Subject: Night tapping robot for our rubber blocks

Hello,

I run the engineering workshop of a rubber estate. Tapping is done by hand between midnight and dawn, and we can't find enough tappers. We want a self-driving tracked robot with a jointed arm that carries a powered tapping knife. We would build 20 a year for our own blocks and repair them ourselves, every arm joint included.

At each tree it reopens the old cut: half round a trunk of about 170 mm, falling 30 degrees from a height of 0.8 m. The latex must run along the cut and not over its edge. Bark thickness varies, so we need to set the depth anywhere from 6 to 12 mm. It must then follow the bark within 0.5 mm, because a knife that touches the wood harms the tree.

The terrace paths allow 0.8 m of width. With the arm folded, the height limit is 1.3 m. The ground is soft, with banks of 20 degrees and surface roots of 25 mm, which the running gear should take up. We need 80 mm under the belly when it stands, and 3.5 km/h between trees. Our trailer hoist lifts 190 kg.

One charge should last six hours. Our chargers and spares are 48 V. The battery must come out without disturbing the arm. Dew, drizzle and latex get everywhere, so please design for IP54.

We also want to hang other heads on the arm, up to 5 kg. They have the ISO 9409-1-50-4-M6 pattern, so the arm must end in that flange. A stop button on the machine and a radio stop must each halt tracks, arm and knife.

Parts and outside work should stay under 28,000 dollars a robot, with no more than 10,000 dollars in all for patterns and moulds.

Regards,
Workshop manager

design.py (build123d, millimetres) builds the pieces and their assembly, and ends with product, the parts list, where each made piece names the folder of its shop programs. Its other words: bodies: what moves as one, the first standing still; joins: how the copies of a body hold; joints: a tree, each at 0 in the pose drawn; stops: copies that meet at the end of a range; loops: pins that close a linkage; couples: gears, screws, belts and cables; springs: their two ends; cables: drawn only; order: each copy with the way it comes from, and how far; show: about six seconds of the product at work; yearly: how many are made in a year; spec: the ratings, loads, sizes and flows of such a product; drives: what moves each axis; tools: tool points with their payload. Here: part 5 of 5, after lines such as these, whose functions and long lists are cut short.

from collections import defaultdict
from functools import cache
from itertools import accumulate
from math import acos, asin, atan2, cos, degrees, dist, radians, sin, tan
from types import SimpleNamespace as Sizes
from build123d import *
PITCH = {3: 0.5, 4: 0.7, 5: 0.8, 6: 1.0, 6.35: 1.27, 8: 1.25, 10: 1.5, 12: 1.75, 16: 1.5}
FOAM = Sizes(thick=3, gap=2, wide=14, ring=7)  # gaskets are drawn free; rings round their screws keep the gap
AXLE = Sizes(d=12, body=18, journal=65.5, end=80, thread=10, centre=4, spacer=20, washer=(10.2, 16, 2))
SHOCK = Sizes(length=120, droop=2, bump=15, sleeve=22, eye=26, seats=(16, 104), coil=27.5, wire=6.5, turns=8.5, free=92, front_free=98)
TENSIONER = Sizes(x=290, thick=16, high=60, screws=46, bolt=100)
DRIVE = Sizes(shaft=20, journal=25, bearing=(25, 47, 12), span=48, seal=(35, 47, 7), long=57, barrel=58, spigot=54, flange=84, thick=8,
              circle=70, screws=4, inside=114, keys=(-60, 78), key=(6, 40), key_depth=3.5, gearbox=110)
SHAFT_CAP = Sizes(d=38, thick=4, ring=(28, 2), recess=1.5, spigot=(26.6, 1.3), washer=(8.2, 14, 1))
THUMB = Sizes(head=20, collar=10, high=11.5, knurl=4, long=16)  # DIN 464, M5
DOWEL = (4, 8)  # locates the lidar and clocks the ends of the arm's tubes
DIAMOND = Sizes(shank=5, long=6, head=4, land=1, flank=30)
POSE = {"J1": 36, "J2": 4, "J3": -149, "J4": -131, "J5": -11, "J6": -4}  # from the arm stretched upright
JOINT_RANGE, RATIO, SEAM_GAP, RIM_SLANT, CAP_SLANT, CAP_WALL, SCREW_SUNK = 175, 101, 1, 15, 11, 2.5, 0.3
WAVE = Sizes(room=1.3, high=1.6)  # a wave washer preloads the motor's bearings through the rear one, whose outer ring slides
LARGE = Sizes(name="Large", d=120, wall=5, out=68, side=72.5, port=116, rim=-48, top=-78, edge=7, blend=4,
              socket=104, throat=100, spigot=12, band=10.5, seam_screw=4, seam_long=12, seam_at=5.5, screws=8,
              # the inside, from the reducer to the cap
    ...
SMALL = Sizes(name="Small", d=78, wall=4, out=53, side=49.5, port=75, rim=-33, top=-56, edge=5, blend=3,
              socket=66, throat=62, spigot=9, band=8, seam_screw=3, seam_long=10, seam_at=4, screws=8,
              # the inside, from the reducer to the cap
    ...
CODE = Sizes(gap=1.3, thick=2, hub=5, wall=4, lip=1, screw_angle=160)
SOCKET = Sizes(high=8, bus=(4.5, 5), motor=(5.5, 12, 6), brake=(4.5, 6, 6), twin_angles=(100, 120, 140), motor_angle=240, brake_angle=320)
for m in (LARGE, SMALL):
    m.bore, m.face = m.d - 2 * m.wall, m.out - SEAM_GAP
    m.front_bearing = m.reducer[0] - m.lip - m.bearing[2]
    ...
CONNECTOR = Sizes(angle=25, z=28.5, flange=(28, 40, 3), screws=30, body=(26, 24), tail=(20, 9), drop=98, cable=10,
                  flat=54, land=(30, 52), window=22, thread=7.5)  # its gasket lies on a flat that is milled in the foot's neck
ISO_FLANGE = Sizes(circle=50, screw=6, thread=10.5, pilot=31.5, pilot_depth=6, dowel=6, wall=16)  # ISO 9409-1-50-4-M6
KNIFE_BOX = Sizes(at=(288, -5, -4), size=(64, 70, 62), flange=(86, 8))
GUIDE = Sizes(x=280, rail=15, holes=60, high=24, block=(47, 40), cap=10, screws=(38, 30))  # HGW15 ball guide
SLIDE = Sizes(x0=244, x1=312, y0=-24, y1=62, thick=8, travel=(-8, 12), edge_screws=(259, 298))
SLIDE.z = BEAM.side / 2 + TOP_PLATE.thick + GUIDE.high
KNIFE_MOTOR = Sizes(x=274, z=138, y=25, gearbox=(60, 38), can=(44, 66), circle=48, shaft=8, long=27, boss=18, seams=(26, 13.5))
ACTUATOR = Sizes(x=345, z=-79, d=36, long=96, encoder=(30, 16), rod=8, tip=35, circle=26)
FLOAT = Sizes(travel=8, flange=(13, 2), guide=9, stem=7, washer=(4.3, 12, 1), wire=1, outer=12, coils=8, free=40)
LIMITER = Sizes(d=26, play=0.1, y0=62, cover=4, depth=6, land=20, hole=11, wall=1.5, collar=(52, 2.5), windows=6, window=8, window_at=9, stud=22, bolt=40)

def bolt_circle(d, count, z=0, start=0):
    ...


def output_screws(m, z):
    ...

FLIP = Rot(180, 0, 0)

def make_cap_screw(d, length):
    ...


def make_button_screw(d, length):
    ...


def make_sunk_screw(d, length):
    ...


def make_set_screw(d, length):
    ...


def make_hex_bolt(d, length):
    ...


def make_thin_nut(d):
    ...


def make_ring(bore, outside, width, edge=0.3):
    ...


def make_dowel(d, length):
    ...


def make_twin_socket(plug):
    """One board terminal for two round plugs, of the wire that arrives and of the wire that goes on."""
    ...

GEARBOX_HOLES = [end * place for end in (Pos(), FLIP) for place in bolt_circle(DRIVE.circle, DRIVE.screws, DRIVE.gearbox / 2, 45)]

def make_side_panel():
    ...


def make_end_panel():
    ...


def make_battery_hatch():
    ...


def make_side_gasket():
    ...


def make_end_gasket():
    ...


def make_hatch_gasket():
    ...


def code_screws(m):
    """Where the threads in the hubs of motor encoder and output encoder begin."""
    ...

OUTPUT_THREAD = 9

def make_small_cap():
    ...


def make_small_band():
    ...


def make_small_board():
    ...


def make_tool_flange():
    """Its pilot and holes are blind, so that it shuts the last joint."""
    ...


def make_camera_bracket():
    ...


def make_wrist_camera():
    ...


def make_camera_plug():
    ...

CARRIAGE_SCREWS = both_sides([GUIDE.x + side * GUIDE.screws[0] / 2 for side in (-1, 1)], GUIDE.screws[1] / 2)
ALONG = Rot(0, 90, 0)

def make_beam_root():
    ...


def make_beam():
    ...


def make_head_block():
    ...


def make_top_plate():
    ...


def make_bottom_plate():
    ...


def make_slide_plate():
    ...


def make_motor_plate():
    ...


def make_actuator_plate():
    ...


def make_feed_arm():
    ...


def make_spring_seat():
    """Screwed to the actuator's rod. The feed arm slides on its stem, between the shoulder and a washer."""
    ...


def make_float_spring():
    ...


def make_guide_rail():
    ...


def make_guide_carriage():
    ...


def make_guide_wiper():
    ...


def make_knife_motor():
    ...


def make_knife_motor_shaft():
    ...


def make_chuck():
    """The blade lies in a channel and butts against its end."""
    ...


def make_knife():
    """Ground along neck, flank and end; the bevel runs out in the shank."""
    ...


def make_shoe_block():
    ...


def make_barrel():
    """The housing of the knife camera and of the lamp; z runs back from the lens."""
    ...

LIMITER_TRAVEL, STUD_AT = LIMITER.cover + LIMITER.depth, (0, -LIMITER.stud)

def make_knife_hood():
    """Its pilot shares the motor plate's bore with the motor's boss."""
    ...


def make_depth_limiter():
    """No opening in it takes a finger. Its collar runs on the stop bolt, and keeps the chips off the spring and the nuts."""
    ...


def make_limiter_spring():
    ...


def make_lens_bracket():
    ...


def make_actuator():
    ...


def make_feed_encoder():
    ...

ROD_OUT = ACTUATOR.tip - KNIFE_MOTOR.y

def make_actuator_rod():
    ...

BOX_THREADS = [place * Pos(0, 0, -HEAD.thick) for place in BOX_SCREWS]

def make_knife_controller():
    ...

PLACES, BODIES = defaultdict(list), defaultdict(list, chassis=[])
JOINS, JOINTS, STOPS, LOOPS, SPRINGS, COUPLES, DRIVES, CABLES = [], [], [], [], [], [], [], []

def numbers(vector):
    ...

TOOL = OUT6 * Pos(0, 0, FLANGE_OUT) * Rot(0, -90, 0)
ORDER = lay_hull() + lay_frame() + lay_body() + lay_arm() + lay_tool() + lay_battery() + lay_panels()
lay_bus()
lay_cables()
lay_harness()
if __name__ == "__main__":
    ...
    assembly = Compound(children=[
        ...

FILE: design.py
        *[place * make_small_board() for place in PLACES["Small board"]],  # Small board
        *[place * make_twin_socket(SMALL.plug) for place in PLACES["Small power socket"]],  # Small power socket
        *[place * make_cap_screw(3, 25) for place in PLACES["Cap screw M3x25"]],  # Cap screw M3x25
        *[place * make_small_cap() for place in PLACES["Small cap"]],  # Small cap
        *[place * make_sunk_screw(3, 10) for place in PLACES["Seam screw M3x10"]],  # Seam screw M3x10
        *[place * make_small_band() for place in PLACES["Small band"]],  # Small band
        *[place * make_camera_bracket() for place in PLACES["Camera bracket"]],  # Camera bracket
        *[place * make_cap_screw(3, 35) for place in PLACES["Cap screw M3x35"]],  # Cap screw M3x35
        *[place * make_wrist_camera() for place in PLACES["Wrist camera"]],  # Wrist camera
        *[place * make_camera_plug() for place in PLACES["Camera plug"]],  # Camera plug
        *[place * make_tool_flange() for place in PLACES["Tool flange"]],  # Tool flange
        *[place * make_dowel(ISO_FLANGE.dowel, 12) for place in PLACES["Flange dowel"]],  # Flange dowel
        *[place * make_beam_root() for place in PLACES["Beam root"]],  # Beam root
        *[place * make_cap_screw(6, 20) for place in PLACES["Cap screw M6x20"]],  # Cap screw M6x20
        *[place * make_beam() for place in PLACES["Beam"]],  # Beam
        *[place * make_button_screw(5, 12) for place in PLACES["Button screw M5x12"]],  # Button screw M5x12
        *[place * make_head_block() for place in PLACES["Head block"]],  # Head block
        *[place * make_actuator() for place in PLACES["Feed actuator"]],  # Feed actuator
        *[place * make_actuator_rod() for place in PLACES["Feed actuator rod"]],  # Feed actuator rod
        *[place * make_feed_encoder() for place in PLACES["Feed encoder"]],  # Feed encoder
        *[place * make_spring_seat() for place in PLACES["Spring seat"]],  # Spring seat
        *[place * make_float_spring() for place in PLACES["Float spring"]],  # Float spring
        *[place * make_ring(*FLOAT.washer, 0.1) for place in PLACES["Float washer"]],  # Float washer
        *[place * make_cap_screw(4, 45) for place in PLACES["Cap screw M4x45"]],  # Cap screw M4x45
        *[place * make_bottom_plate() for place in PLACES["Bottom plate"]],  # Bottom plate
        *[place * make_actuator_plate() for place in PLACES["Actuator plate"]],  # Actuator plate
        *[place * make_sunk_screw(4, 16) for place in PLACES["Sunk screw M4x16"]],  # Sunk screw M4x16
        *[place * make_knife_controller() for place in PLACES["Knife controller"]],  # Knife controller
        *[place * make_cap_screw(5, 35) for place in PLACES["Bright screw M5x35"]],  # Bright screw M5x35
        *[place * make_button_screw(4, 16) for place in PLACES["Button screw M4x16"]],  # Button screw M4x16
        *[place * make_button_screw(5, 16) for place in PLACES["Button screw M5x16"]],  # Button screw M5x16
        *[place * make_top_plate() for place in PLACES["Top plate"]],  # Top plate
        *[place * make_sunk_screw(5, 20) for place in PLACES["Sunk screw M5x20"]],  # Sunk screw M5x20
        *[place * make_guide_wiper() for place in PLACES["Guide wiper"]],  # Guide wiper
        *[place * make_guide_rail() for place in PLACES["Guide rail"]],  # Guide rail
        *[place * make_cap_screw(4, 20) for place in PLACES["Cap screw M4x20"]],  # Cap screw M4x20
        *[place * make_guide_carriage() for place in PLACES["Guide carriage"]],  # Guide carriage
        *[place * make_barrel() for place in PLACES["Knife camera"]],  # Knife camera
        *[place * make_barrel() for place in PLACES["Lamp"]],  # Lamp
        *[place * make_lens_bracket() for place in PLACES["Lens bracket"]],  # Lens bracket
        *[place * make_slide_plate() for place in PLACES["Slide plate"]],  # Slide plate
        *[place * make_motor_plate() for place in PLACES["Motor plate"]],  # Motor plate
        *[place * make_shoe_block() for place in PLACES["Shoe block"]],  # Shoe block
        *[place * make_set_screw(4, 4) for place in PLACES["Set screw"]],  # Set screw
        *[place * make_depth_limiter() for place in PLACES["Depth limiter"]],  # Depth limiter
        *[place * make_limiter_spring() for place in PLACES["Limiter spring"]],  # Limiter spring
        *[place * make_hex_bolt(4, LIMITER.bolt) for place in PLACES["Stop bolt"]],  # Stop bolt
        *[place * make_thin_nut(4) for place in PLACES["Thin nut M4"]],  # Thin nut M4
        *[place * make_knife_hood() for place in PLACES["Knife hood"]],  # Knife hood
        *[place * make_button_screw(4, 20) for place in PLACES["Button screw M4x20"]],  # Button screw M4x20
        *[place * make_button_screw(3, 8) for place in PLACES["Button screw M3x8"]],  # Button screw M3x8
        *[place * make_cap_screw(5, 16) for place in PLACES["Cap screw M5x16"]],  # Cap screw M5x16
        *[place * make_feed_arm() for place in PLACES["Feed arm"]],  # Feed arm
        *[place * make_knife_motor() for place in PLACES["Knife motor"]],  # Knife motor
        *[place * make_knife_motor_shaft() for place in PLACES["Knife motor shaft"]],  # Knife motor shaft
        *[place * make_chuck() for place in PLACES["Chuck"]],  # Chuck
        *[place * make_knife() for place in PLACES["Knife"]],  # Knife
        *[place * make_hatch_gasket() for place in PLACES["Hatch gasket"]],  # Hatch gasket
        *[place * make_ring(4.3, FOAM.ring, FOAM.gap, 0.1) for place in PLACES["Gasket ring"]],  # Gasket ring
        *[place * make_battery_hatch() for place in PLACES["Battery hatch"]],  # Battery hatch
        *[place * make_button_screw(4, 8) for place in PLACES["Panel screw M4x8"]],  # Panel screw M4x8
        *[place * make_end_gasket() for place in PLACES["End gasket"]],  # End gasket
        *[place * make_end_panel() for place in PLACES["End panel"]],  # End panel
        *[place * make_side_gasket() for place in PLACES["Side gasket"]],  # Side gasket
        *[place * make_side_panel() for place in PLACES["Side panel"]],  # Side panel
        *[place * make_button_screw(4, 8) for place in PLACES["Button screw M4x8"]],  # Button screw M4x8
    ])


# ---------------------------------------------------------------- the product
def made(names, material, finish, **more):
    return {name: {"folder": name.lower().replace(" ", "_"), "material": material, "finish": finish, **more} for name in names}


def thread(d, place, depth, male=False, pitch=None):
    """A thread that runs down from that place."""
    return {"male": male, "d": d, "pitch": pitch or PITCH[d], "from": numbers(place.position), "to": numbers((place * Pos(0, 0, -depth)).position)}


def threads(d, places, depth):
    return [thread(d, place, depth) for place in places]


def bought(name, finish, grams=None, tapped_holes=None, **more):
    return {"bought": name, "finish": finish, **({"grams": grams} if grams else {}), **({"threads": tapped_holes} if tapped_holes else {}), **more}


def rings(name, size):
    return {f"{name} {ring} ring": {"bought": size, "finish": "steel"} for ring in ("inner", "outer")}


def module_units(m, reducer, motor, torque, poles, amps, grams):
    """The bought parts of one size of joint module."""
    reducer = f"hollow high-torque strain wave reducer size {reducer}, {RATIO}:1, rated {m.rated} N m, with crossed roller bearing"
    motor = f"frameless torque motor 48 V {motor} W"
    holding, disc = f"power-off brake 48 V {torque} N m", f"nonius magnet disc {m.code}, {poles} and {poles - 1} pole pairs, on a steel hub"
    units = {"flexspline": (reducer, "steel"), "rigid ring": (reducer, "steel"), "wave generator": (reducer, "steel"), "stator": (motor, "copper"), "rotor": (motor, "steel"),
             "brake": (holding, "blackened steel"), "brake disc": (holding, "steel"), "motor encoder": (f"{disc}, bore {m.shaft_end}", "blackened steel"),
             "output encoder": (f"{disc}, bore {m.tube[0]}", "blackened steel")}
    pieces = {f"{m.name} {name}": bought(*unit, weight) for (name, unit), weight in zip(units.items(), grams)}
    pieces[f"{m.name} rigid ring"]["threads"] = threads(m.seam_screw, output_screws(m, m.face), OUTPUT_THREAD)
    for name, place in zip(("motor encoder", "output encoder"), code_screws(m)):
        pieces[f"{m.name} {name}"]["threads"] = threads(3, [place], CODE.wall)
    return {**pieces, f"{m.name} seal": bought("rotary lip seal {} x {} x {}, rubber covered".format(m.output, *m.seal), "black rubber", material="rubber NBR"),
            f"{m.name} wave washer": bought("wave washer {} x {} x {}, {} N at {} high".format(*m.wave, m.preload, WAVE.room), "blackened steel", material="spring steel", flexible=True),
            f"{m.name} tube liner": bought(f"nylon cable bush tube for a {m.tube[1]} bore", "white plastic", material="PA12"),
            f"{m.name} tube bush": bought("oiled sintered bush {} x {} x {}".format(*m.bush), "bronze", material="sintered bronze"),
            f"{m.name} power socket": bought(f"twin single-pole socket {amps} A with two sleeved plugs of {m.plug[0]}, coded by pole", "yellow plastic", amps / 20)}


def fastener(name):
    kind, _, size = name.split()
    standard = {"Cap": "ISO4762", "Bright": "ISO4762", "Button": "ISO7380", "Panel": "ISO7380", "Lock": "ISO10511"}.get(kind, "ISO10642")
    finish = {"Panel": "blackened steel", "Sunk": "blackened steel", "Cap": "blackened steel", "Forearm": ORANGE}.get(kind, "stainless steel")
    return {"bought": f"{standard} {size}", "finish": finish}


def pillar_threads(length, stud):
    return [thread(3, Pos(), stud, male=True), thread(3, Pos(0, 0, length), 12)]


ALUMINIUM, CASTING, ORANGE, BLACK = "aluminium 6061-T6", "aluminium A356", "#f06a0a paint", "black paint"
MODULE_SIZES = (LARGE.name, SMALL.name)
both_sizes = lambda *pieces: [f"{size} {piece}" for size in MODULE_SIZES for piece in pieces]
GEARMOTOR = "brushless right-angle gear motor 48 V 750 W, 25:1, hollow shaft, with brake and encoder"
DAMPER, FRONT_DAMPER = (f"coil-over damper, 120 between eyes with bushes of 18, spring 130 N/mm, free length {free}" for free in (SHOCK.free, SHOCK.front_free))
LIDAR_NAME, GUIDE_NAME = "16-beam lidar 12 V 12 W, IP67", "HGW15 ball guide"
KNIFE_DRIVE, FEED_DRIVE = "planetary gear motor 24 V 80 W, 3000 rpm", "lead screw actuator 24 V 15 W, stroke 20, with encoder, limit switches and load cell"
SWITCH_THREAD, GLAND_THREAD = [thread(22, Pos(), 14, True, 1)], [thread(16, Pos(), 8, True, 1.5)]

PIECES = {
    **made(["Right plate", "Left plate", "Inner plate", "Long arm", "Short arm", "Road wheel", "Idler wheel", "Roller", "Wheel spacer", "Roller spacer", "Tension block",
            "Bearing housing", "Corner post", "Frame post", "Frame rail", "Frame beam", "Arm plate", "Beam root", "Beam", "Head block", "Top plate", "Bottom plate", "Slide plate",
            "Motor plate", "Actuator plate", "Feed arm", "Shoe block", "Chuck", "Knife hood", *both_sizes("motor case", "bearing plate", "output flange")], ALUMINIUM, "aluminium"),
    **made(["Sprocket", "Lidar pedestal", "Foot", "Upper arm end", "Forearm end", "Tool flange"], ALUMINIUM, BLACK),
    **made(["Upper arm tube", "Forearm tube"], ALUMINIUM, ORANGE),
    **made(["Elbow", *both_sizes("housing")], CASTING, ORANGE),
    **made(["Wheel axle", "Roller axle", "Pivot pin", "Stub axle", "Lower pin", "Upper pin"], "steel C45", "zinc steel"),
    **made(["Sprocket hub", "Shaft cap"], "steel C45", BLACK),
    **made(["Sprocket shaft", *both_sizes("motor shaft")], "alloy steel 42CrMo4", "steel"),
    **made(both_sizes("centre tube"), "steel C45", "steel"),
    **made(["Hull side", "Hull belly", "Hull stern", "Hull nose", "Hull rim", "Sprocket cheek"], "mild steel S235", BLACK),
    **made(["Side panel", "End panel", "Battery hatch", "Deck"], "aluminium 5052-H32", "gloss black paint"),
    **made(["Shelf", "Battery strap", "Battery tray"], "aluminium 5052-H32", "aluminium"),
    **made(["Depth limiter", "Spring seat", "Float spring", "Limiter spring"], "stainless steel 304", "stainless steel"),
    **made(["Tray runner"], "acetal (POM)", "white plastic"),
    **made(["Knife", "Wear ring"], "stainless steel 420", "stainless steel"),
    **made(["Harness clip", "Lens bracket", *both_sizes("cap")], "PA12", "black plastic"),
    **made(["Side gasket", "End gasket", "Hatch gasket", *both_sizes("cap gasket")], "foam", "black rubber"),  # closed-cell EPDM
    **made(["Camera bracket"], "PA12", "light grey plastic"),
    **made(both_sizes("band"), "rubber EPDM", "black rubber"),
    **made(both_sizes("board"), "FR4", "green plastic"),
    **{name: fastener(name) for name in PLACES if " screw M" in name or name.startswith("Lock nut")},
    "Cap screw M8x25": {"bought": "ISO4762 M8x25", "finish": "zinc steel"},
    **rings("Wheel bearing", "3001-2RS double row bearing"), **rings("Sprocket bearing", "6005-2RS sealed ball bearing"),
    **rings("Large bearing", "6805-2RS C3 sealed ball bearing 25 x 37 x 7"), **rings("Small bearing", "6803-2RS C3 sealed ball bearing 17 x 26 x 5"),
    **module_units(LARGE, 25, 400, 2.4, 64, 60, (420, 650, 120, 520, 130, 330, 35, 45, 45)),
    **module_units(SMALL, 14, 100, 0.5, 32, 20, (150, 160, 65, 130, 30, 100, 12, 17, 15)),
    "Track": bought("corded rubber track 150 wide, with guide lugs, moulded to order", "black rubber", material="rubber NR"),
    "Track gearmotor": bought(GEARMOTOR, "dark grey paint", 6200, threads(6, GEARBOX_HOLES, 14)),
    "Track gearmotor output": bought(GEARMOTOR, "steel", 500),
    "Damper rod": bought(DAMPER, "steel", 90), "Damper body": bought(DAMPER, BLACK, 110), "Coil spring": bought(DAMPER, BLACK, material="spring steel"),
    "Front damper rod": bought(FRONT_DAMPER, "steel", 90), "Front damper body": bought(FRONT_DAMPER, BLACK, 110), "Front coil spring": bought(FRONT_DAMPER, BLACK, material="spring steel"),
    "Pivot bush": bought("flanged plain bush 20 x 23 x 11.5", "bronze", material="phosphor bronze"),
    "Circlip": bought("DIN 472 circlip 28", "blackened steel", material="spring steel"),
    "Key": bought("DIN 6885 key 6 x 6 x 40", "steel"),
    "Pin washer": bought("ISO 7093 large washer M8", "zinc steel"),
    "Axle washer": bought("support washer {} x {} x {}".format(*AXLE.washer), "zinc steel"),
    "Shaft seal": bought("rotary shaft seal {} x {} x {} with dust lip, DIN 3760".format(*DRIVE.seal), "black rubber", material="rubber NBR"),
    "Cap O-ring": {"bought": "ORING {}x{}".format(*SHAFT_CAP.ring), "finish": "black rubber", "material": "rubber NBR"},
    "Sealing washer": bought("bonded sealing washer M8, stainless with an NBR lip", "stainless steel"),
    "Floor stud": {"bought": "STUD M5x35"}, "Tray stud": {"bought": "STUD M5x12"},
    "Thumb screw": bought(f"DIN 464 knurled screw M5 x {THUMB.long}", "stainless steel", tapped_holes=[thread(5, Pos(), THUMB.long, True)]),
    "Tension bolt": {"bought": f"ISO4017 M8x{TENSIONER.bolt}"}, "Thin nut M8": {"bought": "ISO4035 M8"}, "Set screw": {"bought": "ISO4026 M4x4"},
    "Stop bolt": {"bought": f"ISO4017 M4x{LIMITER.bolt}", "finish": "stainless steel"}, "Thin nut M4": {"bought": "ISO4035 M4", "finish": "stainless steel"},
    "Flange dowel": {"bought": "ISO2338 6x12"}, "Foot dowel": {"bought": "ISO2338 6x16"}, "Dowel": {"bought": "ISO2338 4x8"}, "Encoder screw": {"bought": "ISO4026 M3x4"},
    "Diamond pin": bought(f"diamond locating pin, head {DOWEL[0]} x {DIAMOND.head}, press-fit shank {DIAMOND.shank} p6 x {DIAMOND.long}, hardened stainless", "stainless steel"),
    "Float washer": bought("ISO 7093 large washer M4", "stainless steel"),
    "Tripod screw": bought("countersunk screw 1/4-20 x 1/2", "stainless steel", tapped_holes=[thread(6.35, Pos(0, 0, -4), 8.7, True)]),
    "Long pillar": bought(f"hexagon spacer M3 x {LARGE.pillar}, stud 16", "zinc steel", tapped_holes=pillar_threads(LARGE.pillar, 16)),
    "Short pillar": bought(f"hexagon spacer M3 x {SMALL.pillar}, stud 12", "zinc steel", tapped_holes=pillar_threads(SMALL.pillar, 12)),
    "Bus socket": bought(f"twin CAN socket with two keyed 2-pole plugs of {SOCKET.bus[0]}", "blue plastic", 1),
    "Wrist fuse": bought("fuse 15 A 58 V in an in-line holder", "black plastic", 4),
    "Foot connector": bought("rectangular connector size 3A, four poles of 40 A, bulkhead socket with latched angled plug, IP65", "#c9cfdc paint", 70),
    "Connector gasket": bought("flange gasket for a size 3A housing", "black rubber", material="rubber EPDM"),
    "Cable boot": bought(f"cable boot for a 16 hole and a cable of {CONNECTOR.cable}", "black rubber", material="rubber EPDM"),
    "Motor socket": bought("keyed 3-pole motor socket 15 A with plug", "yellow plastic", 2),
    "Brake socket": bought("keyed 2-pole socket 3 A with plug", "white plastic", 1),
    "Battery": bought("lithium iron phosphate pack 48 V 40 Ah with protection board, thermistor and plug", "blue plastic", 19000),
    "Arm controller": bought("arm controller 48 V 40 A, 60 A peak, CAN master, with stop input", "dark grey paint", 3000),
    "Computer": bought("fanless computer 12 V 40 W", "dark grey paint", 1100),
    "Track driver": bought("brushless servo driver 48 V 60 A peak, with brake output and stop input", BLACK, 550),
    "Main fuse": bought("fuse 100 A 58 V in holder", "black plastic", 90),
    "Contactor": bought("contactor 48 V 200 A with precharge and mirror contact", "black plastic", 380),
    "Safety relay": bought("safety relay 48 V, two two-channel inputs, instant contacts of 6 A at 24 V, delayed contacts, monitored reset", "yellow plastic", 300),
    "Brake chopper": bought("brake chopper 56 V with resistor, 2 kW for 1 s", "aluminium", 280),
    "Stop receiver": bought("radio emergency stop receiver 48 V 2 W, two channels, IP65", "black plastic", 160),
    "Terminal block": bought("terminal block 48 V 100 A, with bus bars and branch fuses", "grey plastic", 260),
    "Converter 24 V": bought("converter 48 V to 24 V 240 W", "aluminium", 350),
    "Converter 12 V": bought("converter 48 V to 12 V 120 W", "aluminium", 320),
    "Radio": bought("radio link 12 V 2 W, IP65", "white plastic", 110),
    "Isolator": bought("sealed battery isolator switch 48 V 100 A, IP67", "red plastic", 90, SWITCH_THREAD),
    "Charging socket": bought("sealed charging socket 58 V 15 A, IP67 with its cap", "aluminium", 40, SWITCH_THREAD),
    "Gasket ring": bought(f"spacer ring 4.3 x {FOAM.ring} x {FOAM.gap}", "stainless steel"),
    "Shelf grommet": bought("edge grommet strip, cut to length", "black rubber", material="rubber EPDM"),
    "Stop button": bought("sealed emergency stop button, two channels, IP65", "#7a1512 plastic", 60, SWITCH_THREAD),
    "Switch nut": bought("switch nut M22 x 1", "black plastic", 4, [thread(22, Pos(0, 0, 6), 6, pitch=1)]),
    "Cable gland": bought("cable gland M16, for cables of 4 to 10", "black plastic", 8, GLAND_THREAD),
    "Switch washer": bought("flat sealing washer 22 x 28", "black rubber", material="rubber EPDM"),
    "Gland washer": bought("flat sealing washer 16 x 19", "black rubber", material="rubber EPDM"),
    "Gland nut": bought("gland nut M16", "black plastic", 2, [thread(16, Pos(0, 0, 5), 5, pitch=1.5)]),
    "Lidar base": bought(LIDAR_NAME, "aluminium", 420, threads(6.35, [FLIP], 9)), "Lidar window": bought(LIDAR_NAME, "gloss black plastic", 300), "Lidar top": bought(LIDAR_NAME, "aluminium", 150),
    "Wrist camera": bought("depth camera, USB 5 V 3 W", "aluminium", 75, threads(6.35, [ALONG], 9)),
    "Camera plug": bought("moulded USB-C plug of the camera's lead", "black plastic", 6),
    "Cable tie": bought("cable tie 3 x 300", "black plastic", material="PA6", flexible=True),
    "Guide rail": bought(GUIDE_NAME, "steel", 130), "Guide wiper": bought(GUIDE_NAME, "red plastic", 8),
    "Guide carriage": bought(GUIDE_NAME, "steel", 160, threads(5, [Pos(x - GUIDE.x, y, GUIDE.high) for x, y in CARRIAGE_SCREWS], 10)),
    "Knife motor": bought(KNIFE_DRIVE, "steel", 720, threads(4, bolt_circle(KNIFE_MOTOR.circle, 4, 0, 45), 10)), "Knife motor shaft": bought(KNIFE_DRIVE, "steel", 20),
    "Feed actuator": bought(FEED_DRIVE, BLACK, 260, threads(4, [Pos(side * ACTUATOR.circle / 2, 0) for side in (-1, 1)], 10)),
    "Feed actuator rod": bought(FEED_DRIVE, "stainless steel", 15, threads(4, [Pos(0, 0, ROD_OUT)], 11)), "Feed encoder": bought(FEED_DRIVE, "aluminium", 25),
    "Knife controller": bought("two-channel motor controller 24 V 10 A, CAN, encoder and load cell inputs, IP65", BLACK, 190, threads(5, BOX_THREADS, KNIFE_BOX.flange[1])),
    "Knife camera": bought("close-up barrel camera, USB 5 V 1 W", BLACK, 15), "Lamp": bought("LED spot lamp 24 V 3 W", "aluminium", 15),
}

# It drives up until a tree of 170 diameter stands 580 to the left of the arm, unfolds, and feeds the knife into the old cut until the depth limiter is on its stop
# and the float is half pressed; the knife runs only while the load cell feels the bark. It follows the cut round half the trunk, 30 degrees down from left to right
# from a height of 800, and draws back. The spindle points 5 degrees up: the ledge slopes 12 degrees inward, and the knife's upper rim runs 0.9 shallower than its lower.
UNFOLDED = (10, -10, 90, 190, -70, 25)
CUT = [(75.4, -16.2, 41.6, 215.8, -27.6, -1), (79.4, -10, 50.9, 210.5, -32.4, 5.1), (83.5, -4.2, 60, 206.8, -37.5, 9.2),
       (87.6, 1.2, 68.8, 204.2, -42.8, 11.8), (91.5, 5.9, 77, 202.2, -48.3, 13.1), (95.2, 9.9, 84.2, 200.4, -53.9, 13.1),
       (98.5, 13, 90.1, 198.3, -59.4, 12), (101.5, 15.1, 94, 195.4, -64.8, 9.8), (104.1, 15.9, 95.8, 191.3, -69.8, 6.4),
       (106.1, 15.6, 95.2, 185.9, -74.4, 1.8), (107.6, 14.4, 92.7, 179.1, -78.3, -4.1), (108.4, 12.7, 88.7, 171.1, -81.2, -11.2),
       (108.6, 10.9, 84.1, 162.4, -82.9, -19.6), (108.2, 9.6, 79.5, 153.4, -83.1, -28.9), (107.4, 9.1, 75.4, 144.7, -81.8, -38.8),
       (106.2, 9.7, 72.5, 137, -79, -48.9), (105.1, 11.7, 71.1, 130.9, -74.9, -59), (104.1, 15.1, 71.5, 126.9, -70.1, -68.7),
       (103.7, 19.7, 73.8, 125.3, -65, -78.1), (103.8, 25.5, 78.3, 126.2, -59.9, -87.3), (104.5, 32.4, 85.2, 130, -55.2, -96.3)]
DRAWN_BACK = {"knife feed": SLIDE.travel[0], "knife float": 0, "depth limiter": 0}
FED_IN = {"knife feed": SLIDE.travel[1], "knife float": -FLOAT.travel / 2, "depth limiter": -LIMITER_TRAVEL}
SHOW = [{"move": {"right track": 360, "left track": 360}, "seconds": 0.8},
        {"move": {**dict(zip(POSE, UNFOLDED)), **DRAWN_BACK}, "seconds": 0.9},
        {"move": dict(zip(POSE, CUT[0])), "seconds": 0.8},
        {"move": {**FED_IN, "knife": 360}, "seconds": 0.5, "steady": True},
        *[{"move": {**dict(zip(POSE, angles)), "knife": 360 * k}, "seconds": 0.19, "steady": True} for k, angles in enumerate(CUT[1:], 2)],
        {"move": DRAWN_BACK, "seconds": 0.6}]

product = {
    "name": "Tracked rubber tapping robot",
    "yearly": 20,
    "pieces": PIECES,
    "bodies": dict(BODIES),
    "joins": JOINS,
    "joints": JOINTS,  # the arm's ranges are the bare arm's; with the tool's harness on, the controller keeps to the tapping moves
    "stops": STOPS,
    "loops": LOOPS,
    "springs": SPRINGS,
    "couples": COUPLES,
    "drives": DRIVES,
    "tools": [{"on": "Tool flange-1", "at": numbers(TOOL.position), "payload_kg": 5}],  # the arm's rating, of which the tool as drawn takes 4 kg; here it counts on top of the tool
    # Rails; each branch has its fuse in the terminal block, and the hull is not a return
    #   48 V live, 100 A: battery (15 cells, 54.8 V full) - main fuse - isolator - terminal block (7 mm cables); the return goes straight to the block. The charging socket (15 A) feeds this rail.
    #   48 V drives, 100 A: the block's other half, behind two contactors in series. The brake chopper holds it under 56 V when the drives brake.
    #   24 V, 10 A: converter on the drives' rail, for the tool, whose plus runs through an instant contact of the safety relay.   12 V, 10 A: converter on the live rail, for computer, lidar and radio.
    #   12 V 0.6 A, 5 V and 3.3 V in each joint: the converter and the two regulators of its board.
    # Stop circuit (yellow leads)
    #   The stop button and the radio stop receiver each have two channels to the safety relay, which is fed by the live rail. It cuts the tool's 24 V at once, tells the track drivers and the arm controller
    #   to brake, and half a second later drops both contactors, which cuts all drives and shuts all brakes. It reads their mirror contacts before it takes a reset.
    # Loads
    #   Track motors (18 A, 50 A peak) and their brakes: one track driver each, two 5 mm leads, 10 mm motor cable; encoders by the 4 mm cable; CAN from the computer.
    #   Arm (30 A rated, 57 A peak; 40 A fuse): arm controller, two 4 mm leads, and the 10 mm cable to the foot's connector (40 A a pole, and the peak for seconds).
    #     From there plus, minus and the CAN pair run as single wires through the centre tubes and side ports.
    #     Each joint taps them at three twin sockets, whose own metal carries the current on to the next joint.
    #     The CAN pair has 120 ohms at each end: in the arm controller, and on the board of J6, whose jumper alone is soldered shut.
    #     They are 4 mm2 (3.3 across) as far as J3, and 1.5 mm2 (2.2 across) behind the wrist's fuse of 15 A under its cap; the wrist draws 6 A, 12 A peak.
    #   Joint motors (large 8 A, 15 A peak; small 2 A, 4 A peak): the board's bridge, red three-core lead. Joint brakes (0.25 A and 0.12 A): the board's switch, blue two-core lead.
    #   Joint encoders: the discs carry no leads; a nonius sensor on each face of the board reads one, and the field of their fine poles dies out within the board's thickness.
    #   Knife motor (3.5 A, red and black leads), feed actuator (0.6 A, red lead; its encoder, limit switches and load cell by the white one) and lamp (3 mm): knife controller,
    #     fed by the 10 mm outer harness with 24 V and CAN. It is set to draw no more than 6 A, which the relay's contact takes.
    #   Knife camera (3 mm) and wrist camera (4 mm): USB pairs of the outer harness, to the computer; they are drawn branching off at the converter
    #   Lidar (1 A, 7 mm) and radio (0.2 A, 4 mm): 12 V and Ethernet from the computer, each through its own gland in the deck. Stop receiver (4 mm): 48 V and its two channels,
    #     from the safety relay, through a fourth gland.
    "cables": CABLES,
    "order": ORDER,
    "show": SHOW,
    "spec": {"grams": 170000, "volts": 48, "ip": 54, "mates": [["Tool flange-1", "PCD 50"]]},
}
